Pilots who race small drones through video goggles want a craft that arrives ready to fly and survives a season of crashes. We need a racing quadcopter of the 250 class, sold through hobby shops and by catalogue to racers and flying clubs. It sits in the middle of the price range: cost matters, but not ahead of weight.

The pilot flies by a live picture from the nose, sent at the licence-free 25 mW on 5.8 GHz. Many will also carry an action camera, whose footage must not be blurred by the rotors. Marshals must be able to tell nose from tail in the air. After a crash, one broken arm or motor must be changeable at the field with hand tools and no soldering. Flying is outdoors in dry weather, with dust and cut grass.

Pilots own their packs: three cells, 11.1 V, 1.5 Ah, 50C, 88 x 31 x 24 mm, 118 g, with an XT60 plug. Propellers are 5 x 3 inch (127 mm across) with a 5 mm bore. The pilot's camera is a stock unit on a 32 mm square board.

The maker is a small machining and moulding firm that also assembles electronics. It cannot wind motor coils, and it cannot buy carbon-fibre sheet.

| Target | Value |
|---|---|
| Yearly volume | 3,000 |
| Take-off mass without action camera | at most 550 g |
| Action camera | 80 g |
| Footprint over turning propellers | at most 390 x 340 mm |
| Height, video antenna folded, no action camera | at most 90 mm |
| Flying time at 130 W | 6 minutes |
| Propeller speed at full throttle | 20,100 rpm |
| Static thrust | twice the take-off weight without action camera |
| Hard landing on one corner | 3 times the loaded weight, no damage |
| Air temperature | -10 to 55 °C |

## Design

I start with the loads. At the limits the craft weighs 550 g plus an 80 g camera, so 630 g. Three times that on one corner is 0.63 x 9.81 x 3 = 18.5 N. Thrust of twice 550 g means 10.8 N, or 2.7 N a rotor. These two numbers size the frame and the drive.

**Where four 127 mm discs can go**

A square layout with a 280 mm diagonal puts the rotors 198 mm apart. Each disc then comes to 35.5 mm from the centre line. The body has to be 56 mm wide to take the 31 mm pack and its plug side by side between two rows of pillars, which leaves 7.5 mm to the blades, and a loose lead bridges that. I set the rotors 220 mm apart across and 174 mm along. The diagonal stays at 280 mm, the discs clear the body by 18.5 mm, and front and rear discs clear each other by 47 mm. The footprint is 347 x 301 mm.

**A frame that breaks in one cheap place**

One plate with the arms cut in it would have fewest joints, but one broken arm would then scrap it and everything would have to be moved to a new one. I bolt on four separate arms, each with two M3 bolts.

Plates and arms are routed from sheet. Carbon-epoxy would be far stiffer and would suit the same outlines, but the maker can't buy it, so the sheet is phenolic laminate. The arm is 3 mm thick. Its worst section is at the window near the root, where about 16 mm of width is left. A landing on the leg gives 18.5 N x 59 mm = 1,090 N mm there, and 1,090 / (16 x 3² / 6) = 45 MPa. I count on about 100 MPa. At 2 mm the stress would be 102 MPa, so 2 mm has no margin.

Stiffness is what this sheet costs me. With a modulus of 7 GPa, the 3.1 N of full thrust lifts the motor by nearly 2 mm, and the arm with its motor then bounces at some 35 Hz. So the flight controller's gains are still to be set for a response no faster than 12 Hz, a third of that, and tried in flight.

One arm outline serves all four corners, two of them turned over. The motor's screw cross is 16 mm one way and 19 mm the other, so the arm has short slots there instead of holes.

**Hiding the electronics**

Speed controllers on the arms would sit in the propeller wash and stay cool, but a crash would reach them first. I put them in a double floor. The 3 mm arm and a 5 mm spacer hold the main and lower plates 8 mm apart. A controller in its sleeve is 7 mm high and its tape 0.5 mm, so 0.5 mm is left. Gap pads and tape lead heat into the lower plate, which is a poor conductor, so cooling depends on the air of the flight.

Above the main plate, 35 mm standoffs carry the top plate. The pack and its hook-and-loop tape take 25.5 mm, which leaves 9.5 mm for the balance plug and the 3.4 mm leads. The 32 mm camera board, tilted 18° for forward flight, needs 32 x cos 18° = 30.4 mm plus its mount. The ABS mount presses its four tabs into slots in both plates.

**Drive: speed first**

At 11.1 V, a winding of 1,800 rpm/V would reach 19,980 rpm with no propeller on it, so it can't meet 20,100 rpm loaded. I take 2,300 rpm/V, which gives 25,500 rpm unloaded, and need no gears. This winding gives 60 / (2π x 2,300) = 4.15 mN m per ampere, so 31 mN m at 7.5 A and 50 mN m at the controller's limit of 12 A. Shaft power is 0.031 x 2,105 rad/s = 65 W. If a little under half of it becomes useful flow through a 127 mm disc, thrust is about 3.1 N.

The maker can't wind coils, so wound 22 x 4 mm stators are bought, as are magnets and bearings; base, bell, ring and shaft are turned in house. Two 683 bearings sit in the base's tube, 8.2 mm apart between centres. Thrust pulls the shaft's E-clip and shim up against the lower bearing, whose outer ring rests on a shoulder. A blow from above goes through the bell's boss into the upper bearing and its own shoulder.

Two press fits hold the shaft and the magnets' ring to the bell. The shaft is about 0.01 to 0.02 mm tight in the bell. The steel ring is about 0.02 to 0.06 mm tight on the bell's spigot, and at -10 °C it loses 30 K x 12 x 10⁻⁶ x 26 mm = 0.009 mm of that, so it still grips. The shaft's fit loosens with heat instead, but even 100 K above the room costs it only 100 K x 13 x 10⁻⁶ x 3 mm = 0.004 mm.

The propellers are moulded in glass-filled nylon and their bores reamed to 5.03 mm. A blade of about 1.5 g centred at 30 mm pulls with 0.0015 x 0.03 x 2,105² = 200 N, so the blades run nearly straight out from the hub and thicken toward the root. Clockwise rotors have left-hand threads, so a slipping propeller tightens its nut.

**Keeping rotor shake out of the footage**

The action camera rides on its own small plate on four hollow silicone dampers. I estimate 13 N/mm for the four. With 87 g on them that gives √(13,000 / 0.087) / 2π = 62 Hz, against about 220 Hz from the rotors in the hover.

The plate alone would let the camera slide off, so a 20 x 250 mm hook-and-loop strap goes round both. Round a camera 60 mm wide and 41 mm high it needs 2 x (60 + 41 + 2) = 206 mm, which leaves 44 mm to overlap. Without a camera it stays on the plate as a loop of two turns. The loop is 47 mm wide inside, so it slips over the plate's ears, 46.6 mm across, before the plate goes on the dampers, which then keep it from slipping off.

**Making 3,000 a year**

Four plates and four arms a craft make 24,000 routed pieces, with inside corners rounded for the cutter. Standoffs, legs and spacers come from one size of 5 mm aluminium bar. The receiver case, camera mount, propellers and dampers are moulded.

**Wiring**

Four controllers at 12 A draw 48 A. The pack gives 50 x 1.5 = 75 A and the XT60 carries 60 A. A small board in the floor splits the current. Lights, video and voltage module share a self-resetting fuse. There is no main fuse or switch, so the XT60 is the only disconnect. I accept the missing switch for weight, since the motor-stop switch on the hand transmitter stills the rotors before a hand goes to the plug. The missing fuse I can't accept, because a lead crushed in a crash could start a fire: before release the red lead must get one beside the XT60 that carries 48 A and blows in a short. Its rating, its size and its place are to be worked out, and it takes a few of the 17 g left under the mass limit. Each motor lead drops through a window in the arm to a 2 mm plug underneath.

A rotor that jams in grass would draw up to 12 A in still air until something burns. So each controller cuts its motor off when the idle phase shows no turning for 0.25 s, and keeps it off until the throttle has been back at zero. By then a full pack has put at most 12.6 V x 12 A x 0.25 s = 38 J into the two live phases, and their 3.2 g of copper have warmed by no more than 38 / (3.2 x 0.385) = 31 K.

**Assembly and field repair**

All leads are soldered to the power board while the lower plate lies open. The main plate then lies upside down with its eight bolts in it, and arms, spacers and floor are threaded on. Lights, receiver and camera follow, then the top plate, the transmitter and voltage module on it, the pack and the propellers. To change an arm, the pilot cuts one tie, parts three plugs, takes off two lock nuts and lifts the bolts. The two spacers come loose and go back with the new arm. Motor and leg then move to the new arm with five screws and fresh thread lock. A short hex key reaches the two front heads that lie under the top plate.

Each rotor is balanced by hand with putty. At 12,000 rotors a year that is real labour.

**Against the brief**

One need is missed: the model still lacks the main fuse that guards against a crushed lead.

- Volume and price: not costed; parts, machine time and the hand balancing are to be priced before release.
- Mass: to be weighed with the main fuse in place. The budget is 485 g; the pieces and leads add up to between 503 and 533 g without it.
- Action camera: there is a plate for 80 g, with a strap to hold the camera on it; damper stiffness and footage are to be tested.
- Footprint: met, 347 x 301 mm of the 390 x 340 mm allowed.
- Height: met, 77 mm to the caps of the receiver's antenna tubes, against 90 mm. With the video antenna upright it is about 152 mm.
- Flying time: met by calculation with a warm pack, since 130 W x 0.1 h = 13 Wh of the pack's 16.7 Wh. At -10 °C a pack gives less, and the time it leaves is to be tested. The draw in the hover is to be tested.
- Propeller speed and thrust: to be tested. I expect 12.4 N against the 10.8 N that a 550 g craft needs.
- Hard landing: the arm's plain section passes on paper, 45 MPa against about 100 MPa. The peak at the 1 mm corners of its window is to be worked out before release, and the corners rounded wider if it is too high. How the two plates share the load at its root is to be tested, and so is a season of crashes.
- Temperature: the press fits hold; the electronics at 55 °C are to be tested. Neither motors nor controllers bear full current in still air, so the craft can't be released until tests show that the cut-off stops a jammed rotor before anything burns, and that a rotor which still drags round in grass does no harm either.
- Dust and grass: to be tested. The motors are open for air and their bearings are only shielded.
- Field repair without soldering: met. An arm comes off as told above, a motor with three plugs and four screws.
- Nose from tail: the propellers are white in front and red behind, and there is a light bar at each end; how well they show in the air is to be tested.
- Live picture: a bought 25 mW, 5.8 GHz transmitter is fitted; its range is to be tested.

One limit remains. The propeller's pitch caps level speed near 0.076 m x 335 rev/s = 25 m/s, about 92 km/h. The craft's name says "laminate frame", since the sheet isn't carbon.

design.py (build123d, millimetres) builds the pieces and their assembly, and ends with product, the parts list, where each made piece names the folder of its shop programs. Its other words: bodies: what moves as one, the first standing still; joins: how the copies of a body hold; joints: a tree, each at 0 in the pose drawn; holds_by: the pair that keeps a setting, or hand, or load; stops: copies that meet at the end of a range; cables: drawn only; order: each copy with the way it comes from, and how far; show: about six seconds of the product at work; in_place: wound, tied or threaded where it sits; limbs: a latch, tab or flap that bends as part of its piece; yearly: how many are made in a year; spec: the ratings, loads, sizes and flows of such a product; turn: leaves its place by turning; drives: what moves each axis; tools: tool points with their payload; balances: it walks, flies, swims or balances; tolerances: datums, sizes and fits that matter, by piece. Part 1 of 3:

FILE: design.py
"""Racing quadcopter of the 250 class: laminate frame, four outrunners, nose camera. +x is the nose, +y the left side."""
import functools
import math

from build123d import *


PLATE_T, ARM_T, TAPE_T = 2, 3, 0.5
FOOT_H, LEG_L, SPACER_L, STANDOFF_L, POST_D = 2, 20, 5, 35, 5
ARM_Z = FOOT_H + LEG_L
MAIN_Z = ARM_Z + ARM_T
DECK_Z = MAIN_Z + PLATE_T
TOP_Z = DECK_Z + STANDOFF_L
ROOF_Z = TOP_Z + PLATE_T
FLOOR_Z = ARM_Z - SPACER_L
LOWER_Z = FLOOR_Z - PLATE_T
M3, M3_CORE, M3_CLEAR = 3, 2.5, 3.2
POST_THREAD, POST_DRILL, POST_CHAMFER = 7, 8.5, 0.3  # tapped ends
SPACER_CHAMFER, DRILL_POINT = 0.2, 0.3  # height of a 118 degree point, in diameters
CORNER_R, INSIDE_R = 5, 1.5

# Rotors: corner, sense seen from above (1 is anticlockwise), blade angle and bell angle
ROTOR_X, ROTOR_Y, ARM_HEADING = 87, 110, 60
ROTORS = {"front left": ((1, 1), -1, 4, 28), "front right": ((1, -1), 1, 17, 10),
          "rear right": ((-1, -1), -1, 37, 11), "rear left": ((-1, 1), 1, 30, 68)}
CORNERS = [corner for corner, *_ in ROTORS.values()]

# Main and lower plate
HALF_W, NOSE_X, TAIL_X = 28, 124, -101
ROOT_TIP, ROOT_END_X, ROOT_START_X = (41, 38.5), 63.5, 27.5
EAR_X, EAR_Y = 20, 36.5
BOLTS = [(43.5, 31.2), (56, 25.3)]
STANDOFF_XS, STANDOFF_Y = (103.5, 40.5, -40.5), 23.5
TUBE_X, TUBE_Y, TUBE_D, TUBE_WALL = 24, 33, 3, 0.5
TUBE_Z, TUBE_L, CAP_D, CAP_BORE, CAP_L = 23.5, 52, 3.9, 2.93, 13
SLOT_Y, SLOT_W = 22.3, 2.5
MAIN_SLOTS = [(-88, -66), (-9, 9), (74, 91)]
MAIN_WINDOWS = [(-84, -63, 9), (-56, -35, 9), (-18, -8, 10), (7, 19, 18)]  # from, to, width
CROSS_SLOTS, CROSS_SLOT_L = (-4, 2), 18
MAIN_HOLE, MAIN_HOLE_D = (-16, 15), 2.5
FRONT_WINDOW = [(64, -14), (90, 0), (64, 14)]
LOWER_END = [(62.5, 28.5), (56.5, 15)]  # corner beside the arm, start of the straight end
LOWER_HOLE, LOWER_SLOT = (-22, 21), (0, 21, 10, 3.5)
LOWER_VENT = (49, 7, 20)  # centre, length, width
RELIEF_X, RELIEF_W, RELIEF_SLOT = -41, 7, (5, 1.8)  # the battery leads are tied down here

# Top plate, dampers and action camera plate
TOP_FRONT_X, TOP_REAR_X, TOP_WAIST = 108.5, -45.5, (-41.5, 12)
TOP_SLOT_W, TOP_SLOT_L, TOP_SLOT_XS, INNER_SLOT = 2, 18.5, (-26, 0, 26, 75), (32, 14.5)
TOP_HOLE, TOP_HOLE_D = (11.5, 13.8), 6
ARROW = [(15, 0), (-4, 14), (-37, 14), (-23, 0)]
SQUARE_WINDOW, CROSS_WINDOW = (25.5, 6.3, 9, 8.6), (42, 11, 20)
CAMERA_WINDOW = (75.5, 26, 23)  # under the action camera plate
DAMPER_X, DAMPER_PITCH = 76.3, (39, 37.2)
DAMPER_D, DAMPER_NECK, DAMPER_LIP, DAMPER_BODY, DAMPER_BORE = 9.4, 6, 1.5, 7.2, 2
# Silicone of 30 Shore A: the four thin shells give 13 N/mm, 62 Hz with the camera, a third of the rotors' speed in the hover
DAMPER_WALL, DAMPER_FOOT, DAMPER_MOUTH = 0.8, 7, 5.2  # wall, lower neck, and the opening that strips off the core
PAD_Z = ROOF_Z + DAMPER_BODY
PAD_SIZE, PAD_EAR_R = (45, 37), 4.7
CAMERA_STRAP_W, CAMERA_STRAP_T, CAMERA_STRAP_PLAY = 20, 2, 0.2  # two turns of 1 mm, which slip over the plate's ears
PAD_WINDOW = [(-14.3, 15), (13.7, 7), (13.7, -15), (8.2, -13.5), (8.2, 3.3), (-9.3, 8.2), (-9.3, -3), (-1.3, -5.3), (-1.3, -1.5), (3.7, -3), (3.7, -12), (-14.3, -7)]

# Arm: origin on the motor axis, +x to the tip
ARM_TIP, ARM_SHOULDER, ARM_BARB = 19.5, (6, 15), (-12, 14.6)
ARM_INNER = [(-8.5, 10.4), (-50, 10.3), (-94.9, 2.9)]
ARM_OUTER = [(-8.5, -9.8), (-50, -11.9), (-92.8, -21.8)]
LEG_U, ARM_WINDOW = -19, 7
ARM_WINDOWS = [(-29.7, -0.4, 0), (-74.6, -5.6, 12)]
ARM_SLOTS, ARM_SLOT_L, ARM_SLOT_PITCH, ARM_TIE_U = (-51, -1.8, 7.5), 20, 9.7, -6.5
BULLET_U, BULLET_D, BULLET_PITCH, BULLET_PIN, BULLET_LS = 7, 2.7, 3.2, (2, 5.5, 0.01), (4, 10)  # 2 mm gold plugs in the motor leads, under the arm
MOTOR_CROSS, MOTOR_CENTRE_D = (16, 19), 8  # the usual motor base pattern: 4 x M3 on a 16 x 19 cross

# Motor: z from the underside of its base
MOTOR_R, BASE_H, BASE_CHAMFER = 13.95, 4, 0.5
BASE_WINDOW_W, BASE_WINDOW_R, BASE_WINDOW_H, BASE_VENT_D, BASE_VENT_R = 9, 7.2, 3, 5, 10.2
BEARING_BORE, BEARING_D, BEARING_W, BEARING_RACE = 3, 7, 3, 4.3  # bearing 683
BEARING_SEAT_D = BEARING_D - 0.01  # a light press
TUBE_TOP, TUBE_BORE, STATOR_SEAT_D, STATOR_COLLAR_D, LEAD_IN = 11.2, 6, 8.96, 10.4, 0.3
STATOR_D, STATOR_BORE, STATOR_Z, STATOR_H, TEETH = 22, 9, 6.4, 4, 12
YOKE_R, TOOTH_W, SHOE_R, SHOE_W, COIL_R, COIL_END = 5.8, 1.6, 10.2, 4.6, (6.1, 10), 1.6
RING_Z, RING_TOP, RING_WALL, PRESS = 4.5, 12.8, 1, 0.04
MAGNETS, MAGNET_H, MAGNET_W, AIR_GAP, GLUE_GAP = 14, 5, 4.4, 0.25, 0.02
MAGNET_TOP, MAGNET_SEAT = STATOR_Z + (STATOR_H + MAGNET_H) / 2, (MAGNET_W + 0.1, 0.8)  # width and depth of the notches that space the magnets
SPIGOT_Z, SPIGOT_BORE_R, SHIM_T, SHIM_D = MAGNET_TOP - MAGNET_SEAT[1], 11.6, 0.3, 4.3
BELL_UNDER, BOSS_R, BOSS_Z = 13, 4.5, TUBE_TOP + SHIM_T  # the recess over the windings and the boss that grips the shaft
BELL_RIM, BELL_TOP, BELL_SEAT_R, BELL_SILL = 13.4, 17, 5.8, 12.7
BELL_WINDOW, BELL_NOTCH = (9.2, 3.2, 15), (11.4, 2.25)  # centre radius, end radius, flare of the flanks
STUB_D, STUB_L, STUB_THREAD, STUB_PITCH, STUB_ROOT = 5, 12, 7.5, 0.8, 0.4  # M5 propeller shaft, solid, with a radius at its root
SHAFT_D, SHAFT_HOLE_D = BEARING_BORE - 0.01, 2.97  # the shaft slides through its bearings and is 0.02 tight in the bell
SHAFT_ENDS, SHAFT_NOSE = (-2.3, 16.3), 0.8  # its tapered nose stops on the flat floor of the bell's hole, below the stub
SHAFT_DRILL_D, SHAFT_REAM = 2.85, SHAFT_ENDS[1] - 0.5
CLIP_GROOVE_D, CLIP_T, CLIP_D, CLIP_GROOVE_W = 2.3, 0.6, 6, 0.65  # DIN 6799 2.3
END_PLAY = 0.2  # the pull of the magnets centres the rotor within it
CLIP_Z = -SHIM_T - END_PLAY - CLIP_T
SLEEVE_AT, SLEEVE_RISE, SLEEVE_L, SLEEVE_SIZE, SLEEVE_WALL = (-15, 2.9), 8, 8.5, (6.8, 3.2), 0.4

# Propeller, 5 x 3 inch: radius, leading edge, trailing edge, height of the chord on the blade's axis, thickness above and below the chord.
# The blade runs nearly straight out from the top of the hub, so that its pull of 200 N at full speed hardly bends it, and swells toward its root, which bears 26 MPa.
BLADE = [(3.5, 4.2, 4.2, 4.1, 1, 3.3), (9.5, 6.3, 6.9, 4.3, 1.2, 2), (15.5, 8.6, 9.2, 4.6, 1.3, 1), (21.5, 9.6, 9.2, 4.9, 1.3, 0.5), (27.5, 9.5, 8.3, 5.2, 1.2, 0.4), (33.5, 8.6, 7.4, 5.5, 1.1, 0.3),
         (39.5, 7.6, 6.6, 5.8, 1, 0.3), (45.5, 6.6, 5.8, 6.1, 0.9, 0.3), (51.5, 5.7, 5, 6.4, 0.85, 0.25), (57.5, 4.8, 4.3, 6.7, 0.8, 0.2), (63.5, 3.9, 3.6, 7, 0.7, 0.2)]
AEROFOIL = [(0.02, 0.45), (0.1, 0.82), (0.3, 1), (0.6, 0.88), (0.85, 0.55), (1, 0)]  # shares of the chord and of the thickness, from the round nose on
TRAILING_EDGE = 0.4  # as thin as the mould fills
PROP_PITCH, PROP_STEEPEST, ROOT_TWIST = 76, 25, 1.8  # the root twists flat toward the hub, by degrees a millimetre, and stays below the nut's seat
HUB_D, HUB_H, HUB_BORE, HUB_DRAFT, HUB_CHAMFER = 11.6, 6, 5.03, 0.08, 0.4
PROP_Z = MAIN_Z + BELL_TOP
NUT_FLANGE, NUT_BODY, NUT_DOME = (6, 1.3), (4.6, 4), (14, 3.3)  # radius and height; flank and tip radius
NUT_CORE, NUT_THREAD, NUT_DRILL, TOMMY_D, TOMMY_Z, TOMMY_ANGLE = 4.2, 7.2, 8.4, 1.6, 8.6, -95

# Camera mount: origin at the foot of its face
MOUNT_X, CAMERA_TILT, MOUNT_W, MOUNT_H, MOUNT_DEPTH, MOUNT_WALL = 107, 18, 39, 32.4, 6, 1.7
MOUNT_DRAFT, MOUNT_R, LENS_Z, LENS_HOLE, MOUNT_NOTCH = 0.12, 2.5, 21, 12.3, (5, 2.5)
TAB_Y, TAB_W, TAB_T, TAB_H, TAB_PLAY, TOP_TAB_X = 9.3, 7.8, 1.8, 1.9, 0.15, 103
CRUSH, CRUSH_W, CRUSH_PITCH, SHELF_PROUD = 0.05, 0.8, 3.4, 0.08  # ribs wedge the tabs in their slots, and the top plate bears on the shelves
HOLDER_W, HOLDER_L, CAMERA_BOARD, RIB_T, RIB_L, RIB_H = 14, 7, 32, 1.2, 12, 3
HOLDER_SCREWS, HOLDER_EAR_H, CAMERA_BOARD_T = 20, 4, 1.2
LENS_THREAD, LENS_HEAD, LOCK_RING = 12, (15, 6, 13.5), (20, 3)  # M12 x 0.5 board lens

# Lower bay
POWER_BOARD, ESC_BOARD, ESC_AT, ESC_UNDER, SHRINK_T = (18, 36, 1.2), (25, 19, 1.2), (25.5, 14), 2, 0.5
ESC_HEIGHT, SHRINK_GRIP, ESC_POWER_PADS, ESC_PHASE_PADS = 7, 0.3, (-10, 5.5), (10, 4.5)
POWER_ESC_X, POWER_ESC_YS, POWER_BATTERY_PAD = 6.3, (8.5, 16), (-4.3, 2.7)
POWER_PAIRS = {"front lights": [(7.2, -1.1), (7.2, 1.1)], "video": [(3, -4.4), (3, -2.2)], "module": [(3, 2.2), (3, 4.4)], "rear lights": [(1.2, 6.5), (-1.2, 6.5)]}
GAP_PAD, GAP_PAD_X = (15, 14), 3.5  # under each controller's transistors: their heat goes through sleeve and tape into the lower plate
POWER_Z = FLOOR_Z + TAPE_T
ESC_Z = FLOOR_Z + TAPE_T + SHRINK_T + ESC_UNDER

# Receiver: origin under the middle of its case
RECEIVER, RECEIVER_X, RECEIVER_TAPE_T = (46, 21, 14), 47.5, 2
CASE_WALL, CASE_DRAFT, CASE_PLAY, CASE_R, CASE_EDGE = 0.9, 2.5, 0.1, 2, 0.8
CASE_FILLET, RIB_DRAFT = 0.4, 0.5
BASE_WALL, BASE_RIM_H, CATCH_X, CATCH_W, CATCH_Z, CATCH_H, CATCH_PLAY, BARB = 1.2, 3.2, 13, 5, 1.2, 1.4, 0.2, 0.55
RECEIVER_BOARD, CASE_RIB_XS, CASE_RIB = (43, 18.4, 1), (-4, 19), (0.9, 1)
SOCKET_WINDOW, AERIAL_Y, AERIAL_NOTCH, LED_HOLE = (16, 12.4), 3.5, (1.4, 5.6), (15, 5, 1.5)
CASE_VENT = (6, 1.2)  # a gap in the base's rim, inside the socket window, lets the air reach the barometer
KEY_X, KEY_ROOT_X, KEY_W, KEY_SLOT, KEY_PIN_D, KEY_GAP = 10, -2, 4, 0.8, 1.8, 0.3  # set key over the board's switch
SWITCH_H, SWITCH_TRAVEL = 1.6, 0.15  # B3U-1000P
KEY_PIN_Z = BASE_RIM_H + RECEIVER_BOARD[2] + SWITCH_H + KEY_GAP
KEY_SWING = round(math.degrees((KEY_GAP + SWITCH_TRAVEL) / (KEY_X - KEY_ROOT_X)), 2)
PIN_PITCH, PIN_W, HEADER_COLUMNS, HEADER_X, SERVO_PLUG_L = 2.54, 0.64, 6, -15.5, 14  # 2.54 mm servo plugs
AERIAL_PAD_X = RECEIVER_BOARD[0] / 2 - 1.8
RECEIVER_Z = DECK_Z + RECEIVER_TAPE_T
HEADER_Z = RECEIVER_Z + BASE_RIM_H + RECEIVER_BOARD[2]

BATTERY, BATTERY_AT, BATTERY_R, HOOK_PAD = (88, 31, 24), (-32, 4.4), 3.5, (64, 26, 1.5)
XT60, XT60_PINS, XT60_GRIP, XT60_AT, XT60_RISE = (16, 8, 15.5), 7.2, 7, (-58, -16.2, 36.9), 18
BALANCE_PLUG, BALANCE_AT = (7.5, 12.4, 4), (-2, 10)  # JST XH, four poles
XH_PITCH, XH_PIN_Z, XH_WALL, XH_KEY, XH_PLAY = 2.5, 1.6, 0.8, (0.8, 0.6), 0.2  # JST XH; its keys stand over the first and the last pole
PLUG_SLEEVE, PLUG_CUP = (4.8, 8), (5.2, 2)  # shrink sleeve and cup round each solder joint: across, along
BATTERY_Z = DECK_Z + HOOK_PAD[2]
BATTERY_TOP = BATTERY_Z + BATTERY[2]

# Light bars: origin under the upright board, +x the way they shine
LIGHT_XS, LIGHT_BOARD, LED_PITCH, LED_Z = (118, -97.8), (49, 9.6, 1), 12.2, 5
FOOT_BOARD, FOOT_NOSE, LIGHT_TAB, LIGHT_TAB_Y, FOOT_PADS = (12.4, 47, 1), 2.2, 4, 14, (-5, 1.5)
LIGHT_Z = DECK_Z + TAPE_T

# Video transmitter (origin on its antenna axis, at the board's rear edge), antenna and voltage module
VIDEO_AT, VIDEO_BOARD, VIDEO_NECK, VIDEO_SIDE = (10, -13.5, ROOF_Z + 5.5), (32, 19.5, 1), (6, 10), 5
VIDEO_SLEEVE, VIDEO_SLEEVE_T = (6.2, 21.5), 0.3  # from, to
VIDEO_TIE_X, VIDEO_PARTS_H, SMA_D, SMA_L = 27, 1.5, 6.35, 8  # SMA jack, 1/4-36
ANTENNA_X, ANTENNA_D, ANTENNA_NUT_L, KNUCKLE_X = 6, 9.4, 7.5, -19.5
WHIP_L, WHIP_D, WHIP_BEND, WHIP_ROLL, KNUCKLE_W, KNUCKLE_R = 85, (9.2, 7.8), 48, 14.5, 4, 3
MODULE_BOARD, MODULE_AT, MODULE_UNDER, MODULE_H, MODULE_SLEEVE = (25, 17.4, 1), (-25.5, 18.8), 1.5, 6.4, (-5.5, 12.5)
MODULE_NOSE = (5, 10.7, 4.8)  # the sleeve's end, shrunk toward the leads: length, width, height
BALANCE_SOCKET, MODULE_TIE_X = (7, 17.4, 6), -28.5  # for JST XH plugs, six pins
BALANCE_YS, BALANCE_KEYS = [(k - 2.5) * XH_PITCH for k in range(6)], (0, 2, 3, 4)  # keyways over minus and over the last pole of two, three and four cells
BALANCE_ROW, BALANCE_TAIL, BALANCE_HOLE = 5.7, 0.9, 0.95  # the pins go down behind the socket, inside the sleeve, and are clipped short
MODULE_PLUG, MODULE_PLUG_AT = ((9, 14), 6.6, 3.4), (58, 7, 56)  # JST RCY in the module's supply pair: lengths of the halves, width, height
MODULE_PADS, BALANCE_SOCKET_X = [(10.3, 2 + k * 2.2) for k in range(-2, 3)], MODULE_SLEEVE[0] - BALANCE_SOCKET[0] / 2 - 0.1
MODULE_Z = ROOF_Z + SHRINK_T + MODULE_UNDER
TIE_T, TIE_W, TIE_HEAD, LEAD_TIE_XS, LEAD_TIE_H, WINDOW_TIE_Y = 0.9, 2.5, (4, 3.2), (-6, 75), 2.6, 6.5

UP, DOWN = (Align.CENTER, Align.CENTER, Align.MIN), (Align.CENTER, Align.CENTER, Align.MAX)


def cos(degrees):
    return math.cos(math.radians(degrees))


def sin(degrees):
    return math.sin(math.radians(degrees))


def tan(degrees):
    return math.tan(math.radians(degrees))


def both(points):
    """The points and their mirror images across the centre line."""
    return [(x, side * y) for x, y in points for side in (1, -1)]


def closed(half):
    """An outline from its left half."""
    return half + [(x, -y, *r) for x, y, *r in reversed(half) if y]


def rounded(corners, radius=0):
    """A polygon whose corners are (x, y) or (x, y, radius)."""
    points = [c[:2] for c in corners]
    if sum(a[0] * b[1] - b[0] * a[1] for a, b in zip(points, points[1:] + points[:1])) < 0:
        points.reverse()
    with BuildSketch(mode=Mode.PRIVATE) as sketch:
        Polygon(*points, align=None)
        for x, y, *own in corners:
            if r := (own[0] if own else radius):
                fillet(sketch.vertices().sort_by_distance((x, y, 0))[0], r)
    return sketch.sketch


def section(points):
    """A half section (radius, z) to revolve about z."""
    with BuildSketch(Plane.XZ, mode=Mode.PRIVATE) as sketch:
        Polygon(*points, align=None)
    return sketch.sketch


def tab_slots(x):
    """Slots for the camera mount's tabs, relieved in the corners for the cutter."""
    length, width, relief = TAB_W + 2 * TAB_PLAY, TAB_T + 2 * TAB_PLAY, 0.8
    with BuildSketch(mode=Mode.PRIVATE) as sketch:
        with Locations(*both([(x, TAB_Y)])):
            Rectangle(width, length)
            with GridLocations(1, length - 2 * relief + 0.1, 1, 2):
                SlotOverall(width + 2 * relief, 2 * relief)
    return sketch.sketch


def arm_point(u, v):
    """Where a point of the front left arm lies in the frame."""
    return ROTOR_X + u * cos(ARM_HEADING) - v * sin(ARM_HEADING), ROTOR_Y + u * sin(ARM_HEADING) + v * cos(ARM_HEADING)


BOLT_PLACES = [(sx * x, sy * y) for sx, sy in CORNERS for x, y in BOLTS]
STANDOFF_PLACES = both([(x, STANDOFF_Y) for x in STANDOFF_XS])
DAMPER_PLACES = [(DAMPER_X + sx * DAMPER_PITCH[0] / 2, sy * DAMPER_PITCH[1] / 2) for sx, sy in CORNERS]
MOTOR_HOLES = [(s * d / 2 * cos(a), s * d / 2 * sin(a)) for d, a in zip(MOTOR_CROSS, (45, -45)) for s in (1, -1)]
ARM_BOLTS = [((x - ROTOR_X) * cos(ARM_HEADING) + (y - ROTOR_Y) * sin(ARM_HEADING), (y - ROTOR_Y) * cos(ARM_HEADING) - (x - ROTOR_X) * sin(ARM_HEADING)) for x, y in BOLTS]


# ---------------------------------------------------------------- frame
def make_main_plate():
    tip_x, tip_y = ROOT_TIP
    half = [(NOSE_X, HALF_W, CORNER_R), (ROOT_END_X, HALF_W), (tip_x, tip_y), (EAR_X, EAR_Y, 3), (EAR_X, HALF_W, INSIDE_R),
            (-ROOT_START_X, HALF_W), (-tip_x, tip_y), (-ROOT_END_X, HALF_W), (TAIL_X, HALF_W, CORNER_R)]
    with BuildPart() as plate:
        with BuildSketch():
            add(rounded(closed(half), 2))
            add(rounded(FRONT_WINDOW, 2), mode=Mode.SUBTRACT)
            add(tab_slots(MOUNT_X - TAB_T / 2), mode=Mode.SUBTRACT)
            for start, end in MAIN_SLOTS:
                with Locations(*both([((start + end) / 2, SLOT_Y)])):
                    SlotOverall(end - start, SLOT_W, mode=Mode.SUBTRACT)
            for start, end, width in MAIN_WINDOWS:
                with Locations(((start + end) / 2, 0)):
                    RectangleRounded(end - start, width, INSIDE_R, mode=Mode.SUBTRACT)
            with Locations(*[(x, 0) for x in CROSS_SLOTS]):
                SlotOverall(CROSS_SLOT_L, SLOT_W, rotation=90, mode=Mode.SUBTRACT)
        extrude(amount=PLATE_T)
        with Locations(*BOLT_PLACES, *STANDOFF_PLACES, *both([(TUBE_X, TUBE_Y)])):
            Hole(M3_CLEAR / 2)
        with Locations(*both([MAIN_HOLE])):
            Hole(MAIN_HOLE_D / 2)
    return plate.part


def make_lower_plate():
    tip_x, tip_y = ROOT_TIP
    half = [*LOWER_END[::-1], (tip_x, tip_y, 4), (EAR_X, EAR_Y, 3), (EAR_X, HALF_W, INSIDE_R), (-ROOT_START_X - 7, HALF_W, 15),
            (-tip_x - 1, tip_y), *[(-x, y) for x, y in LOWER_END]]
    with BuildPart() as plate:
        with BuildSketch():
            add(rounded(closed(half), INSIDE_R))
            with Locations(*both([LOWER_SLOT[:2]])):
                SlotOverall(*LOWER_SLOT[2:], mode=Mode.SUBTRACT)
            with GridLocations(2 * LOWER_VENT[0], 1, 2, 1):  # cooling windows
                RectangleRounded(*LOWER_VENT[1:], 2, mode=Mode.SUBTRACT)
            with Locations(*both([(RELIEF_X, (RELIEF_W + RELIEF_SLOT[1]) / 2)])):
                SlotOverall(*RELIEF_SLOT, mode=Mode.SUBTRACT)
        extrude(amount=PLATE_T)
        with Locations(*BOLT_PLACES, *both([(TUBE_X, TUBE_Y), LOWER_HOLE])):
            Hole(M3_CLEAR / 2)
    return plate.part


def make_top_plate():
    half = [(TOP_FRONT_X, HALF_W), (TOP_REAR_X, HALF_W), (TOP_REAR_X, STANDOFF_Y - 4, 6), (*TOP_WAIST, 10)]
    with BuildPart() as plate:
        with BuildSketch():
            add(rounded(closed(half), CORNER_R))
            add(rounded(closed(ARROW), INSIDE_R), mode=Mode.SUBTRACT)
            add(tab_slots(TOP_TAB_X), mode=Mode.SUBTRACT)
            with Locations(*both([(x, SLOT_Y) for x in TOP_SLOT_XS] + [INNER_SLOT])):
                SlotOverall(TOP_SLOT_L, TOP_SLOT_W, mode=Mode.SUBTRACT)
            with Locations(*both([SQUARE_WINDOW[:2]])):
                RectangleRounded(*SQUARE_WINDOW[2:], 1, mode=Mode.SUBTRACT)
            for x, length, width in (CROSS_WINDOW, CAMERA_WINDOW):
                with Locations((x, 0)):
                    RectangleRounded(length, width, INSIDE_R, mode=Mode.SUBTRACT)
        extrude(amount=PLATE_T)
        with Locations(*STANDOFF_PLACES):
            Hole(M3_CLEAR / 2)
        with Locations(*both([TOP_HOLE])):
            Hole(TOP_HOLE_D / 2)
        with Locations(*DAMPER_PLACES):
            Hole(DAMPER_FOOT / 2)
    return plate.part


def make_camera_plate():
    with BuildPart() as plate:
        with BuildSketch() as outline:
            Rectangle(*PAD_SIZE)
            with GridLocations(*DAMPER_PITCH, 2, 2):
                Circle(PAD_EAR_R)
            fillet(outline.vertices().filter_by(lambda v: abs(v.X) < DAMPER_PITCH[0] / 2 and abs(abs(v.Y) - PAD_SIZE[1] / 2) < 0.01), 4)
            fillet(outline.vertices().filter_by(lambda v: abs(v.Y) < PAD_SIZE[1] / 2 and abs(abs(v.X) - PAD_SIZE[0] / 2) < 0.01), 4)
            add(rounded(PAD_WINDOW, 0.8), mode=Mode.SUBTRACT)
        extrude(amount=PLATE_T)
        with GridLocations(*DAMPER_PITCH, 2, 2):
            Hole(DAMPER_NECK / 2)
    return plate.part


def make_camera_strap():
    """A loop round the bare plate; with a camera it makes one turn round both."""
    width, t = DAMPER_PITCH[1] + 2 * (PAD_EAR_R + CAMERA_STRAP_PLAY), CAMERA_STRAP_T
    with BuildPart() as strap:
        with BuildSketch(Plane.YZ):
            RectangleRounded(width + 2 * t, PLATE_T + 2 * t, t)
            Rectangle(width, PLATE_T, mode=Mode.SUBTRACT)
        extrude(amount=CAMERA_STRAP_W / 2, both=True)
    return strap.part


def make_arm():
    (shoulder_u, shoulder_v), (barb_u, barb_v) = ARM_SHOULDER, ARM_BARB
    with BuildPart() as arm:
        with BuildSketch() as outline:
            with BuildLine():
                Polyline(ARM_OUTER[0], (barb_u, -barb_v), (shoulder_u, -shoulder_v), (ARM_TIP, 0), ARM_SHOULDER, ARM_BARB, ARM_INNER[0])
                ThreePointArc(*ARM_INNER)
                Line(ARM_INNER[-1], ARM_OUTER[-1])
                ThreePointArc(*ARM_OUTER[::-1])
            make_face()
            for corner, radius in [((ARM_TIP, 0), 4), (ARM_INNER[0], 1), (ARM_OUTER[0], 1), (ARM_INNER[-1], 2), (ARM_OUTER[-1], 2),
                                   *[(p, 0.3) for p in both([ARM_BARB])], *[(p, 1) for p in both([ARM_SHOULDER])]]:
                fillet(outline.vertices().sort_by_distance((*corner, 0))[0], radius)
            with Locations(*[Location((u, v), turn) for u, v, turn in ARM_WINDOWS]):
                RectangleRounded(ARM_WINDOW, ARM_WINDOW, 1, mode=Mode.SUBTRACT)
            with Locations(Location(ARM_SLOTS[:2], ARM_SLOTS[2])), GridLocations(1, ARM_SLOT_PITCH, 1, 2):
                SlotOverall(ARM_SLOT_L, SLOT_W, mode=Mode.SUBTRACT)
            with PolarLocations(sum(MOTOR_CROSS) / 4, 4, 45):  # slots take the motor with the arm either way up
                SlotCenterToCenter((MOTOR_CROSS[1] - MOTOR_CROSS[0]) / 2, M3_CLEAR, mode=Mode.SUBTRACT)
        extrude(amount=ARM_T)
        Hole(MOTOR_CENTRE_D / 2)
        with Locations((LEG_U, 0), *ARM_BOLTS):
            Hole(M3_CLEAR / 2)
    return arm.part


def post(length):
    """A round pillar, tapped M3 at both ends."""
    r, c, point = POST_D / 2, POST_CHAMFER, M3_CORE * DRILL_POINT
    end = [(0, POST_DRILL + point), (M3_CORE / 2, POST_DRILL), (M3_CORE / 2, POST_THREAD), (M3 / 2, POST_THREAD), (M3 / 2, 0), (r - c, 0), (r, c)]
    with BuildPart() as pillar:
        revolve(section(end + [(x, length - z) for x, z in reversed(end)]), Axis.Z)
    return pillar.part


def make_standoff():
    return post(STANDOFF_L)


def make_leg():
    return post(LEG_L)


def make_spacer():
    with BuildPart() as spacer:
        Cylinder(POST_D / 2, SPACER_L, align=UP)
        chamfer(spacer.edges().filter_by(GeomType.CIRCLE), SPACER_CHAMFER)
        Hole(M3_CLEAR / 2)
    return spacer.part


DAMPER_H = 2 * (DAMPER_LIP + PLATE_T) + DAMPER_BODY


def damper_bore():
    r, floor = DAMPER_D / 2 - DAMPER_WALL, DAMPER_LIP + PLATE_T + DAMPER_WALL
    return [(DAMPER_MOUTH / 2, 0, 0), (DAMPER_MOUTH / 2, floor, 0.5), (r, floor, 0.5), (r, DAMPER_H - floor, 0.5), (DAMPER_BORE / 2, DAMPER_H - floor, 0.5), (DAMPER_BORE / 2, DAMPER_H, 0)]


def make_damper():
    r, waist = DAMPER_D / 2, DAMPER_LIP + PLATE_T
    low, high = ([(r, 0, 0.6), (r, DAMPER_LIP, 0.3), (neck / 2, DAMPER_LIP, 0), (neck / 2, waist, 0), (r, waist, 0.9)] for neck in (DAMPER_FOOT, DAMPER_NECK))
    with BuildPart() as damper:
        with BuildSketch(Plane.XZ):
            add(rounded(low + [(x, DAMPER_H - z, f) for x, z, f in reversed(high)] + damper_bore()[::-1]))
        revolve(axis=Axis.Z)
    return damper.part


def make_antenna_tube():
    with BuildPart() as tube:
        with BuildSketch():
            Circle(TUBE_D / 2)
            Circle(TUBE_D / 2 - TUBE_WALL, mode=Mode.SUBTRACT)
        extrude(amount=TUBE_L)
    return tube.part


def make_tube_cap():
    with BuildPart() as cap:
        with Locations((0, 0, 1)):
            Cylinder(CAP_D / 2, CAP_L, align=DOWN)
        fillet(cap.edges().sort_by(Axis.Z)[-1], 1.2)
        Cylinder(CAP_BORE / 2, CAP_L, align=DOWN, mode=Mode.SUBTRACT)
    return cap.part


# ---------------------------------------------------------------- motor and propeller
def base_windows():
    """The four side windows of the motor base; the one toward -x lets the leads out."""
    with BuildSketch(mode=Mode.PRIVATE) as sketch:
        with PolarLocations(BASE_WINDOW_R + BASE_WINDOW_W, 4):
            SlotOverall(2 * BASE_WINDOW_W, BASE_WINDOW_W)
    return sketch.sketch


BASE_VENTS = [(BASE_VENT_R * cos(a), BASE_VENT_R * sin(a)) for a in (-90, 0, 90)]


def make_motor_base():
    seat, tube, collar, bore = BEARING_SEAT_D / 2, STATOR_SEAT_D / 2, STATOR_COLLAR_D / 2, TUBE_BORE / 2
    with BuildPart() as base:
        revolve(section([(seat, LEAD_IN), (seat + LEAD_IN, 0), (MOTOR_R - BASE_CHAMFER, 0), (MOTOR_R, BASE_CHAMFER), (MOTOR_R, BASE_H), (collar, BASE_H),
                         (collar, STATOR_Z), (tube, STATOR_Z), (tube, TUBE_TOP - LEAD_IN), (tube - LEAD_IN, TUBE_TOP), (seat + LEAD_IN, TUBE_TOP), (seat, TUBE_TOP - LEAD_IN),
                         (seat, TUBE_TOP - BEARING_W), (bore, TUBE_TOP - BEARING_W), (bore, BEARING_W), (seat, BEARING_W)]), Axis.Z)
        extrude(base_windows(), BASE_WINDOW_H, mode=Mode.SUBTRACT)
        extrude(base_windows().faces().sort_by(Axis.X)[0], BASE_H, mode=Mode.SUBTRACT)
        with Locations(*BASE_VENTS):
            Hole(BASE_VENT_D / 2)
        with Locations(*MOTOR_HOLES):
            Hole(M3 / 2)
    return base.part


def make_stator_core():
    with BuildPart() as core:
        with BuildSketch():
            Circle(STATOR_D / 2)
            Circle(SHOE_R, mode=Mode.SUBTRACT)
            with PolarLocations(STATOR_D / 2, TEETH, 180 / TEETH):
                Rectangle(3, math.pi * STATOR_D / TEETH - SHOE_W, mode=Mode.SUBTRACT)
            with PolarLocations((YOKE_R + SHOE_R) / 2, TEETH):
                Rectangle(SHOE_R - YOKE_R + 0.6, TOOTH_W)
            Circle(YOKE_R)
            Circle(STATOR_BORE / 2, mode=Mode.SUBTRACT)
        extrude(amount=STATOR_H)
    return core.part


def make_stator_winding():
    """Twelve coils, and the ring of crossover wires under them."""
    with BuildPart() as coil:
        for r in COIL_R:
            with BuildSketch(Plane.YZ.offset(r)), Locations((0, STATOR_H / 2)):
                RectangleRounded(2 * r * tan(180 / TEETH) - 0.3, STATOR_H + 2 * COIL_END, r / 5)
        loft()
        Box(STATOR_D, TOOTH_W, STATOR_H, align=UP, mode=Mode.SUBTRACT)
    with BuildPart() as winding:
        with PolarLocations(0, TEETH):
            add(coil.part)
        revolve(section([(COIL_R[0] + 0.3, -0.6), (COIL_R[0] + 0.3, -COIL_END - 0.2), (COIL_R[0] + 1.5, -COIL_END - 0.2), (COIL_R[0] + 1.5, -0.6)]), Axis.Z)
    return winding.part


def bell_windows():
    (centre, end, flare), (notch, notch_r) = BELL_WINDOW, BELL_NOTCH
    touch, reach = (centre - end * sin(flare), end * cos(flare)), MOTOR_R + 5
    mouth = (reach, touch[1] + (reach - touch[0]) * tan(flare))
    with BuildSketch(mode=Mode.PRIVATE) as window:
        with BuildLine():
            Polyline(touch, mouth, (mouth[0], -mouth[1]), (touch[0], -touch[1]))
            ThreePointArc((touch[0], -touch[1]), (centre - end, 0), touch)
        make_face()
    with BuildSketch(mode=Mode.PRIVATE) as sketch:
        with PolarLocations(0, 4):
            add(window.sketch)
        with PolarLocations((notch + reach) / 2, 4, 45):
            SlotCenterToCenter(reach - notch, 2 * notch_r)
    return sketch.sketch


SPIGOT_R = MOTOR_R - RING_WALL + PRESS / 2
STUB_TOP = BELL_TOP + STUB_L


def make_bell():
    """The clockwise and the anticlockwise bell differ only in the hand of the stub's thread."""
    hole, drill, stub, floor, (seat_w, seat_h) = SHAFT_HOLE_D / 2, SHAFT_DRILL_D / 2, STUB_D / 2, SHAFT_ENDS[1], MAGNET_SEAT
    with BuildPart() as bell:
        with BuildSketch(Plane.XZ):
            add(rounded([(0, STUB_TOP), (0, floor), (drill, floor), (drill, SHAFT_REAM), (hole, SHAFT_REAM), (hole, BOSS_Z + 0.2), (hole + 0.2, BOSS_Z), (BOSS_R, BOSS_Z), (BOSS_R, BELL_UNDER),
                         (SPIGOT_BORE_R, BELL_UNDER), (SPIGOT_BORE_R, SPIGOT_Z), (SPIGOT_R - LEAD_IN, SPIGOT_Z), (SPIGOT_R, SPIGOT_Z + LEAD_IN), (SPIGOT_R, RING_TOP), (MOTOR_R, RING_TOP),
                         (MOTOR_R, BELL_RIM), (BELL_SEAT_R, BELL_TOP), (stub, BELL_TOP, STUB_ROOT), (stub, STUB_TOP - 0.6), (stub - 0.6, STUB_TOP)]))
        revolve(axis=Axis.Z)
        extrude(Plane.XY.offset(BELL_SILL) * bell_windows(), BELL_TOP - BELL_SILL, mode=Mode.SUBTRACT)
        with Locations((0, 0, SPIGOT_Z)), PolarLocations(SPIGOT_BORE_R, MAGNETS):
            Box(4, seat_w, seat_h, align=UP, mode=Mode.SUBTRACT)
    return bell.part


def make_flux_ring():
    inside, height, c = MOTOR_R - RING_WALL, RING_TOP - RING_Z, LEAD_IN
    with BuildPart() as ring:
        revolve(section([(inside, c), (inside + c, 0), (MOTOR_R, 0), (MOTOR_R, height), (inside + c, height), (inside, height - c)]), Axis.Z)
    return ring.part


def make_magnet():
    inside, outside = STATOR_D / 2 + AIR_GAP, MOTOR_R - RING_WALL - GLUE_GAP
    with BuildPart() as magnet:
        with BuildSketch():
            Circle(outside)
            Circle(inside, mode=Mode.SUBTRACT)
            Rectangle(MOTOR_R, MAGNET_W, align=(Align.MIN, Align.CENTER), mode=Mode.INTERSECT)
        extrude(amount=MAGNET_H)
    return magnet.part


def make_shaft():
    (low, high), r, groove, c, lip = SHAFT_ENDS, SHAFT_D / 2, CLIP_GROOVE_D / 2, LEAD_IN, CLIP_Z + CLIP_GROOVE_W
    with BuildPart() as shaft:
        revolve(section([(0, low), (r - c, low), (r, low + c), (r, CLIP_Z), (groove, CLIP_Z), (groove, lip), (r, lip), (r, high - SHAFT_NOSE), (r - c, high), (0, high)]), Axis.Z)
    return shaft.part


def ring(bore, outside, height):
    with BuildPart() as part:
        Cylinder(outside / 2, height, align=UP)
        Hole(bore / 2)
    return part.part


def make_inner_ring():
    return ring(BEARING_BORE, BEARING_RACE, BEARING_W)


def make_outer_ring():
    return ring(BEARING_RACE + 0.2, BEARING_D, BEARING_W)


def make_shim():
    return ring(BEARING_BORE + 0.1, SHIM_D, SHIM_T)


def make_clip():
    with BuildPart() as clip:
        with BuildSketch():
            Circle(CLIP_D / 2)
            Circle(CLIP_GROOVE_D / 2, mode=Mode.SUBTRACT)
            Polygon((0, -0.97), (1.1, -0.97), (CLIP_D / 2, -1.5), (CLIP_D / 2, 1.5), (1.1, 0.97), (0, 0.97), align=None, mode=Mode.SUBTRACT)
        extrude(amount=CLIP_T)
    return clip.part


def make_lead_sleeve():
    with BuildPart() as sleeve:
        with BuildSketch(Plane.YZ):
            SlotOverall(*SLEEVE_SIZE)
            SlotOverall(*[size - 2 * SLEEVE_WALL for size in SLEEVE_SIZE], mode=Mode.SUBTRACT)
        extrude(amount=-SLEEVE_L)
    return sleeve.part


def make_motor_plug():
    """Origin where it meets its socket; the pin, slit to spring, points to -x."""
    (pin_d, pin_l, grip), length = BULLET_PIN, BULLET_LS[0]
    with BuildPart() as plug:
        for d, reach in ((BULLET_D, length), (pin_d + grip, -pin_l)):
            with BuildSketch(Plane.YZ):
                Circle(d / 2)
            extrude(amount=reach)
        chamfer(plug.edges().sort_by(Axis.X)[0], LEAD_IN)
        with Locations((-pin_l, 0, 0)):
            Box(2 * (pin_l - 1), LEAD_IN, BULLET_D, mode=Mode.SUBTRACT)
    return plug.part


def make_motor_socket():
    (pin_d, pin_l, _), length = BULLET_PIN, BULLET_LS[1]
    with BuildPart() as socket:
        for d, reach, mode in ((BULLET_D, length, Mode.ADD), (pin_d, pin_l + 0.5, Mode.SUBTRACT)):
            with BuildSketch(Plane.YZ):
                Circle(d / 2)
            extrude(amount=-reach, mode=mode)
    return socket.part


def blade_slope(radius):
    return min(PROP_PITCH / (2 * math.pi * radius), tan(min(PROP_STEEPEST, ROOT_TWIST * radius)))


def blade_rows():
    """The blade's rows, and one on a smooth curve midway between each two."""
    ends = [tuple(2 * a - b for a, b in zip(BLADE[k], BLADE[n])) for k, n in ((0, 1), (-1, -2))]
    rows = [ends[0], *BLADE, ends[1]]
    middles = [tuple((9 * (b + c) - a - d) / 16 for a, b, c, d in zip(*rows[k:k + 4])) for k in range(len(BLADE) - 1)]
    return sorted(BLADE + middles)


def blade_section(radius, lead, trail, height, above, below, sense):
    """An aerofoil, nearly flat-bottomed beyond the root, set at the pitch angle of its radius."""
    shape = [(s, above * f + TRAILING_EDGE * s / 2) for s, f in reversed(AEROFOIL)] + [(0, 0)] + [(s, -below * f - TRAILING_EDGE * s / 2) for s, f in AEROFOIL]
    points = [(sense * y, height + y * blade_slope(radius) + rise, 0) for s, rise in shape for y in [lead - s * (lead + trail)]]
    outline = Edge.make_spline(points, parameters=[(k - len(AEROFOIL) > 0 or -1) * math.sqrt(s) for k, (s, _) in enumerate(shape)])
    return Plane.YZ.offset(radius) * Face(Wire([outline, Edge.make_line(points[-1], points[0])]))


@functools.cache
def propeller(sense):
    r = HUB_D / 2
    with BuildPart() as blade:
        loft([blade_section(*row, sense) for row in blade_rows()])
    with BuildPart() as prop:
        revolve(section([(0, 0), (r - HUB_DRAFT, 0), (r, HUB_H / 2), (r - HUB_DRAFT, HUB_H), (0, HUB_H)]), Axis.Z)
        with PolarLocations(0, 2):
            add(blade.part)
        Hole(HUB_BORE / 2)
        Cone(HUB_BORE / 2 + HUB_CHAMFER, HUB_BORE / 2, HUB_CHAMFER, align=UP, mode=Mode.SUBTRACT)
    return prop.part


def make_clockwise_propeller():
    return propeller(-1)


def make_anticlockwise_propeller():
    return propeller(1)


def nut_dome():
    """Where the flank's arc runs into the tip's, and the nut's height."""
    (body_r, body_z), (flank, tip) = NUT_BODY, NUT_DOME
    rise = math.sqrt((flank - tip) ** 2 - (flank - body_r) ** 2)
    share = flank / (flank - tip)
    return ((flank - body_r) * (share - 1), body_z + rise * share), body_z + rise + tip


def make_propeller_nut():
    """The red and the black nut differ only in the hand of the thread."""
    (flange_r, flange_h), (blend, height) = NUT_FLANGE, nut_dome()
    with BuildPart() as nut:
        with BuildSketch(Plane.XZ):
            with BuildLine():
                Polyline((0, height), (0, NUT_DRILL + NUT_CORE * DRILL_POINT), (NUT_CORE / 2, NUT_DRILL), (NUT_CORE / 2, NUT_THREAD), (STUB_D / 2, NUT_THREAD), (STUB_D / 2, 0),
                         (flange_r - 0.2, 0), (flange_r, 0.2), (flange_r, flange_h - 0.4), (flange_r - 0.4, flange_h), (NUT_BODY[0], flange_h), NUT_BODY)
                RadiusArc(NUT_BODY, blend, -NUT_DOME[0])
                RadiusArc(blend, (0, height), -NUT_DOME[1])
            make_face()
        revolve(axis=Axis.Z)
        with Locations((0, 0, TOMMY_Z)):
            Cylinder(TOMMY_D / 2, 2 * flange_r, rotation=(0, 90, 0), mode=Mode.SUBTRACT)
    return nut.part


# ---------------------------------------------------------------- nose camera
def mount_face(z):
    """x of the mount's leaning face at height z."""
    return -z * tan(CAMERA_TILT)


def mount_outline(depth, inset):
    """The mount's rectangle, so far behind its face and so far inside its edge."""
    y, low, high = MOUNT_W / 2 - inset, inset, MOUNT_H - inset
    return Face(Wire.make_polygon([(mount_face(z) - depth, side * y, z) for side, z in ((-1, low), (1, low), (1, high), (-1, high))]))


SHELF_X, SHELF_RISE = TOP_TAB_X + TAB_T / 2 - MOUNT_X, 0.5


def mount_block(depth, back, inset, lean, radius):
    """From so far behind the mount's face to its back, with the two upright front edges rounded."""
    with BuildPart() as block:
        loft([mount_outline(depth, inset), mount_outline(back, inset + lean)])
        upright = block.edges().filter_by(lambda edge: edge.bounding_box().size.Z > MOUNT_H / 2)
        fillet(upright.sort_by(Axis.X)[-2:], radius)
    return block.part


def mount_room():
    return mount_block(MOUNT_WALL, MOUNT_DEPTH + 0.1, MOUNT_WALL, -MOUNT_DRAFT, MOUNT_R - MOUNT_WALL)


def make_camera_mount():
    shelf_top, root, rib = STANDOFF_L + SHELF_PROUD, mount_face(MOUNT_H), TAB_T / 2 + TAB_PLAY + CRUSH
    with BuildPart() as mount:
        add(mount_block(0, MOUNT_DEPTH, 0, MOUNT_DRAFT, MOUNT_R))
        for y in (TAB_Y, -TAB_Y):  # shelves, tabs and their ribs
            for x, low, high, width in ((SHELF_X, MOUNT_H + SHELF_RISE, shelf_top, TAB_W), (root, MOUNT_H, shelf_top - 0.13, TAB_W - 0.26),
                                        (root - 2.5, MOUNT_H - 0.17, shelf_top - 0.18, TAB_W - 0.36)):
                with BuildSketch(Plane.YZ.offset(x)), Locations((y, (low + high) / 2)):
                    Rectangle(width, high - low)
            loft(ruled=True)
            with Locations((SHELF_X - TAB_T / 2, y, STANDOFF_L - 1)):
                Box(TAB_T, TAB_W, TAB_H + 1, align=UP)
            with BuildSketch(Plane.XZ.offset(-y)):
                Polygon((0, 0), (mount_face(1), 1), (-TAB_T, 1), (-TAB_T, -TAB_H), (0, -TAB_H), align=None)
            extrude(amount=TAB_W / 2, both=True)
            for x, z, way in ((SHELF_X - TAB_T / 2, STANDOFF_L, 1), (-TAB_T / 2, 0, -1)):
                flank = [(TAB_T / 2, -0.1), (rib, 0.2), (rib, TAB_H - 0.6), (TAB_T / 2, TAB_H)]
                for side in (1, -1):
                    with BuildSketch(Plane.XZ.offset(side * CRUSH_PITCH / 2 - y)):
                        add(rounded([(x + a, z + way * b) for a, b in flank + [(-a, b) for a, b in reversed(flank)]]))
                    extrude(amount=CRUSH_W / 2, both=True)
        add(mount_room(), mode=Mode.SUBTRACT)
        for side in (1, -1):  # ribs that keep the lens holder from turning
            with BuildSketch(Plane.XZ.offset(-side * (HOLDER_W + RIB_T + 2 * TAB_PLAY) / 2)):
                low, high = LENS_Z - RIB_L / 2, LENS_Z + RIB_L / 2
                Polygon(*[(mount_face(z) - depth, z) for z, depth in ((low, 1), (high, 1), (high - 0.2, MOUNT_WALL + RIB_H - 0.5), (low + 0.2, MOUNT_WALL + RIB_H - 0.5))], align=None)
            extrude(amount=RIB_T / 2, both=True)
        with Locations((0, 0, LENS_Z - MOUNT_WALL / 2 * sin(CAMERA_TILT) * cos(CAMERA_TILT))):
            Cylinder(LENS_HOLE / 2, 40, rotation=(0, 90, 0), mode=Mode.SUBTRACT)
        for x, grow in ((1, 0), (-MOUNT_DEPTH - 2, 0.2)):  # way for the light leads
            with BuildSketch(Plane.YZ.offset(x)):
                Rectangle(MOUNT_NOTCH[0] + 2 * grow, 2 * (MOUNT_NOTCH[1] + grow))
        loft(mode=Mode.SUBTRACT)
    return mount.part


HOLDER_Z = -MOUNT_WALL * cos(CAMERA_TILT)  # camera parts: z along the lens, from the mount's face
CAMERA_Z = HOLDER_Z - HOLDER_L


def make_lens_holder():
    with BuildPart() as holder:
        with Locations((0, 0, CAMERA_Z)):
            Box(HOLDER_W, HOLDER_W, HOLDER_L, align=UP)
            Box(4.4, HOLDER_SCREWS + 4.4, HOLDER_EAR_H, align=UP)
        Hole(LENS_THREAD / 2)
        with GridLocations(1, HOLDER_SCREWS, 1, 2):
            Hole(1)
    return holder.part


def make_camera_board():
    with BuildPart() as board:
        with BuildSketch(Plane.XY.offset(CAMERA_Z)):
            RectangleRounded(CAMERA_BOARD, CAMERA_BOARD, 1.5)
            with GridLocations(CAMERA_BOARD - 4, CAMERA_BOARD - 4, 2, 2):
                Circle(1, mode=Mode.SUBTRACT)
            with GridLocations(1, HOLDER_SCREWS, 1, 2):
                Circle(1.1, mode=Mode.SUBTRACT)
        extrude(amount=-CAMERA_BOARD_T)
        with Locations((0, 0, CAMERA_Z)):
            Box(7, 7, 1, align=UP)  # image sensor
        with Locations((2, 0, CAMERA_Z - CAMERA_BOARD_T)):
            Box(10, 10, 1.2, align=DOWN)
            with Locations((7, 9.5), (7, -9.5), (-9, 9.5)):
                Box(6, 4, 2, align=DOWN)
    return board.part


CAMERA_PLUG_AT = (-7.5, -10, CAMERA_Z - CAMERA_BOARD_T)


def make_camera_plug():
    with BuildPart() as plug:
        with Locations(CAMERA_PLUG_AT):
            Box(9, 7, 3.5, align=DOWN)
        chamfer(plug.edges().group_by(Axis.Z)[0], 0.4)
    return plug.part


def make_lens():
    d, neck, front = LENS_HEAD
    r, barrel, rear = d / 2, LENS_THREAD / 2, CAMERA_Z + 2.5
    with BuildPart() as lens:
        revolve(section([(0, rear), (barrel, rear), (barrel, neck), (r, neck), (r, front - 0.5), (r - 0.5, front), (r - 2, front), (3.5, front - 1.5), (0, front - 1.5)]), Axis.Z)
        with Locations((0, 0, front - 5.5)):
            Sphere(5)
    return lens.part


def make_lock_ring():
    with BuildPart() as lock:
        add(ring(LENS_THREAD, *LOCK_RING))
        chamfer(lock.edges().filter_by(GeomType.CIRCLE).group_by(Axis.Z)[-1].sort_by(SortBy.RADIUS)[-1], 1)
    return lock.part


# ---------------------------------------------------------------- boards, receiver and supply
def slab(length, width, height, radius=1):
    with BuildPart() as part:
        with BuildSketch():
            RectangleRounded(length, width, radius)
        extrude(amount=height)
    return part.part


def make_power_board():
    return slab(*POWER_BOARD)


def make_controller_board():
    return slab(*ESC_BOARD)


def make_receiver_board():
    return slab(*RECEIVER_BOARD)


def make_voltage_board():
    with BuildPart() as board:
        add(slab(*MODULE_BOARD))
        with Locations(*[(BALANCE_SOCKET_X + BALANCE_ROW, y) for y in BALANCE_YS]):
            Hole(BALANCE_HOLE / 2)
    return board.part

def make_foot_board():
    length, width, t = FOOT_BOARD
    with BuildPart() as board:
        with BuildSketch():
            with Locations((FOOT_NOSE - length / 2, 0)):
                RectangleRounded(length, width, 0.5)
            with GridLocations(1, 2 * LIGHT_TAB_Y, 1, 2):  # slots for the upright board
                SlotCenterToCenter(LIGHT_TAB + 0.2, LIGHT_BOARD[2] + 0.2, rotation=90, mode=Mode.SUBTRACT)
        extrude(amount=t)
    return board.part


def make_light_board():
    """Lies flat with its lamps up; its lower edge, with two tabs, is at y = 0."""
    width, height, t = LIGHT_BOARD
    tab = [(LIGHT_TAB_Y + LIGHT_TAB / 2, 0), (LIGHT_TAB_Y + LIGHT_TAB / 2, -0.9), (LIGHT_TAB_Y - LIGHT_TAB / 2, -0.9), (LIGHT_TAB_Y - LIGHT_TAB / 2, 0)]
    half = [(width / 2, height, 1), (width / 2, 0), *tab]
    with BuildPart() as board:
        extrude(rounded(half + [(-x, *rest) for x, *rest in reversed(half)]), t)
    return board.part


def shrink_sleeve(start, end, width, height):
    """Shrunk on the two long edges of a board of that width."""
    with BuildPart() as sleeve:
        with BuildSketch(Plane.YZ.offset(start)), Locations((0, height / 2)):
            RectangleRounded(width + 2 * SHRINK_T, height, 2)
            RectangleRounded(width - SHRINK_GRIP, height - 2 * SHRINK_T, 2 - SHRINK_T, mode=Mode.SUBTRACT)
        extrude(amount=end - start)
    return sleeve.part


def make_controller_sleeve():
    return shrink_sleeve(-ESC_BOARD[0] / 2, ESC_BOARD[0] / 2, ESC_BOARD[1], ESC_HEIGHT)


def make_module_sleeve():
    (length, nose_w, nose_h), end, width = MODULE_NOSE, MODULE_SLEEVE[1], MODULE_BOARD[1] + 2 * SHRINK_T
    with BuildPart() as sleeve:
        add(shrink_sleeve(*MODULE_SLEEVE, MODULE_BOARD[1], MODULE_H))
        for wall, grip, mode in ((0, 0, Mode.ADD), (SHRINK_T, SHRINK_GRIP, Mode.SUBTRACT)):
            for x, w, h in ((end, width, MODULE_H), (end + length, nose_w, nose_h)):
                with BuildSketch(Plane.YZ.offset(x)), Locations(((width - w) / 2, h / 2)):
                    RectangleRounded(w - 2 * wall - grip, h - 2 * wall, 2 - wall)
            loft(mode=mode)
    return sleeve.part


def make_balance_socket():
    """A plug of three or four cells goes in at one place only, with its minus on the first pin."""
    (length, width, height), z, h, tail = BALANCE_SOCKET, XH_WALL + XH_PIN_Z, PIN_W / 2, -MODULE_BOARD[2] - BALANCE_TAIL
    with BuildPart() as socket:
        Box(length, width, height, align=UP)
        with Locations((-XH_WALL, 0, XH_WALL)):
            Box(length, width - 2 * XH_WALL + XH_PLAY, BALANCE_PLUG[2] + XH_PLAY, align=UP, mode=Mode.SUBTRACT)
            with Locations(*[(0, BALANCE_YS[k]) for k in BALANCE_KEYS]):
                Box(length, XH_KEY[0] + XH_PLAY, height, align=UP, mode=Mode.SUBTRACT)
        with BuildSketch(Plane.XZ):
            Polygon((0.5 - length / 2, z - h), (BALANCE_ROW - h, z - h), (BALANCE_ROW - h, tail), (BALANCE_ROW + h, tail), (BALANCE_ROW + h, z + h), (0.5 - length / 2, z + h), align=None)
        pin = extrude(amount=h, both=True, mode=Mode.PRIVATE)
        with Locations(*[(0, y) for y in BALANCE_YS]):
            add(pin)
    return socket.part


def rcy_outline(inset=0):
    """Two bevelled corners key the plug."""
    y, z, c = MODULE_PLUG[1] / 2 - inset, MODULE_PLUG[2] / 2 - inset, 0.8 - inset / 2
    return Plane.YZ * rounded([(-y, -z), (y, -z), (y, z - c), (y - c, z), (c - y, z), (-y, z - c)])


def make_module_plug():
    """Origin where it meets its socket; its nose points to +x."""
    length = MODULE_PLUG[0][0]
    with BuildPart() as plug:
        extrude(rcy_outline(), -length)
        extrude(rcy_outline(0.5 - PRESS / 2), length)
    return plug.part


def make_module_socket():
    nose, length = MODULE_PLUG[0]
    with BuildPart() as socket:
        extrude(rcy_outline(), length)
        extrude(rcy_outline(0.5), nose, mode=Mode.SUBTRACT)
    return socket.part


def case_block(length, width, height, radius, slope, edge=0):
    """A block with round corners whose sides lean in by slope; its top edge may be rounded."""
    with BuildPart() as block:
        with BuildSketch():
            RectangleRounded(length, width, radius)
        extrude(amount=height, taper=slope)
        if edge:
            fillet(block.edges().group_by(Axis.Z)[-1], edge)
    return block.part


def cover_room():
    """The inside of the receiver's cover, with the notches that open downward."""
    length, width, height = RECEIVER
    rib_w, rib_in = CASE_RIB
    with BuildPart() as room:
        add(case_block(length - 2 * CASE_WALL, width - 2 * CASE_WALL, height - CASE_WALL, CASE_R - CASE_WALL, CASE_DRAFT, CASE_FILLET))
        with Locations(*[(x, y, BASE_RIM_H + RECEIVER_BOARD[2] + CASE_PLAY) for x, y in both([(x, width / 2 - CASE_WALL) for x in CASE_RIB_XS])]):
            add(Rot(180, 0, 0) * Pos(0, 0, -height) * case_block(rib_w + 0.25, 2 * rib_in + 0.25, height, 0.3, RIB_DRAFT), mode=Mode.SUBTRACT)  # ribs that stop the cover on the board
        for x, y, (w, h) in [(-length / 2, 0, SOCKET_WINDOW), *[(length / 2, y, AERIAL_NOTCH) for y in (AERIAL_Y, -AERIAL_Y)]]:
            with BuildSketch(Plane.YZ.offset(x)):
                Polygon((y - w / 2 - h / 50, 0), (y + w / 2 + h / 50, 0), (y + w / 2, h), (y - w / 2, h), align=None)
            extrude(amount=CASE_WALL + 0.5, both=True)
        with Locations((*LED_HOLE[:2], height)):
            Cylinder(LED_HOLE[2] / 2, 2 * CASE_WALL, align=DOWN)
        with BuildSketch(Plane.XY.offset(height)):  # the slot that frees the set key
            for grow, mode in ((KEY_SLOT, Mode.ADD), (0, Mode.SUBTRACT)):
                add(rounded(both([(KEY_ROOT_X, KEY_W / 2 + grow)]) + [(KEY_X + KEY_W / 2 + grow, side * (KEY_W / 2 + grow), 1 + grow) for side in (-1, 1)]), mode=mode)
        extrude(amount=-2 * CASE_WALL)
        with Locations((KEY_X, 0, KEY_PIN_Z)):
            Cone(KEY_PIN_D / 2, KEY_PIN_D / 2 + (height - KEY_PIN_Z) * tan(1), height - KEY_PIN_Z, align=UP, mode=Mode.SUBTRACT)
    return room.part


def catch_windows(side):
    with BuildPart() as windows:
        with Locations(*[(x, side * RECEIVER[1] / 2, CATCH_Z) for x in (CATCH_X, -CATCH_X)]):
            Box(CATCH_W + 0.4, 2 * CASE_WALL + 0.2, CATCH_H + CATCH_PLAY, align=UP)
    return windows.part


def cover_outside():
    return case_block(*RECEIVER, CASE_R, CASE_DRAFT, CASE_EDGE)


def make_receiver_cover():
    with BuildPart() as cover:
        add(cover_outside())
        add(cover_room(), mode=Mode.SUBTRACT)
        for side in (1, -1):
            add(catch_windows(side), mode=Mode.SUBTRACT)
    return cover.part
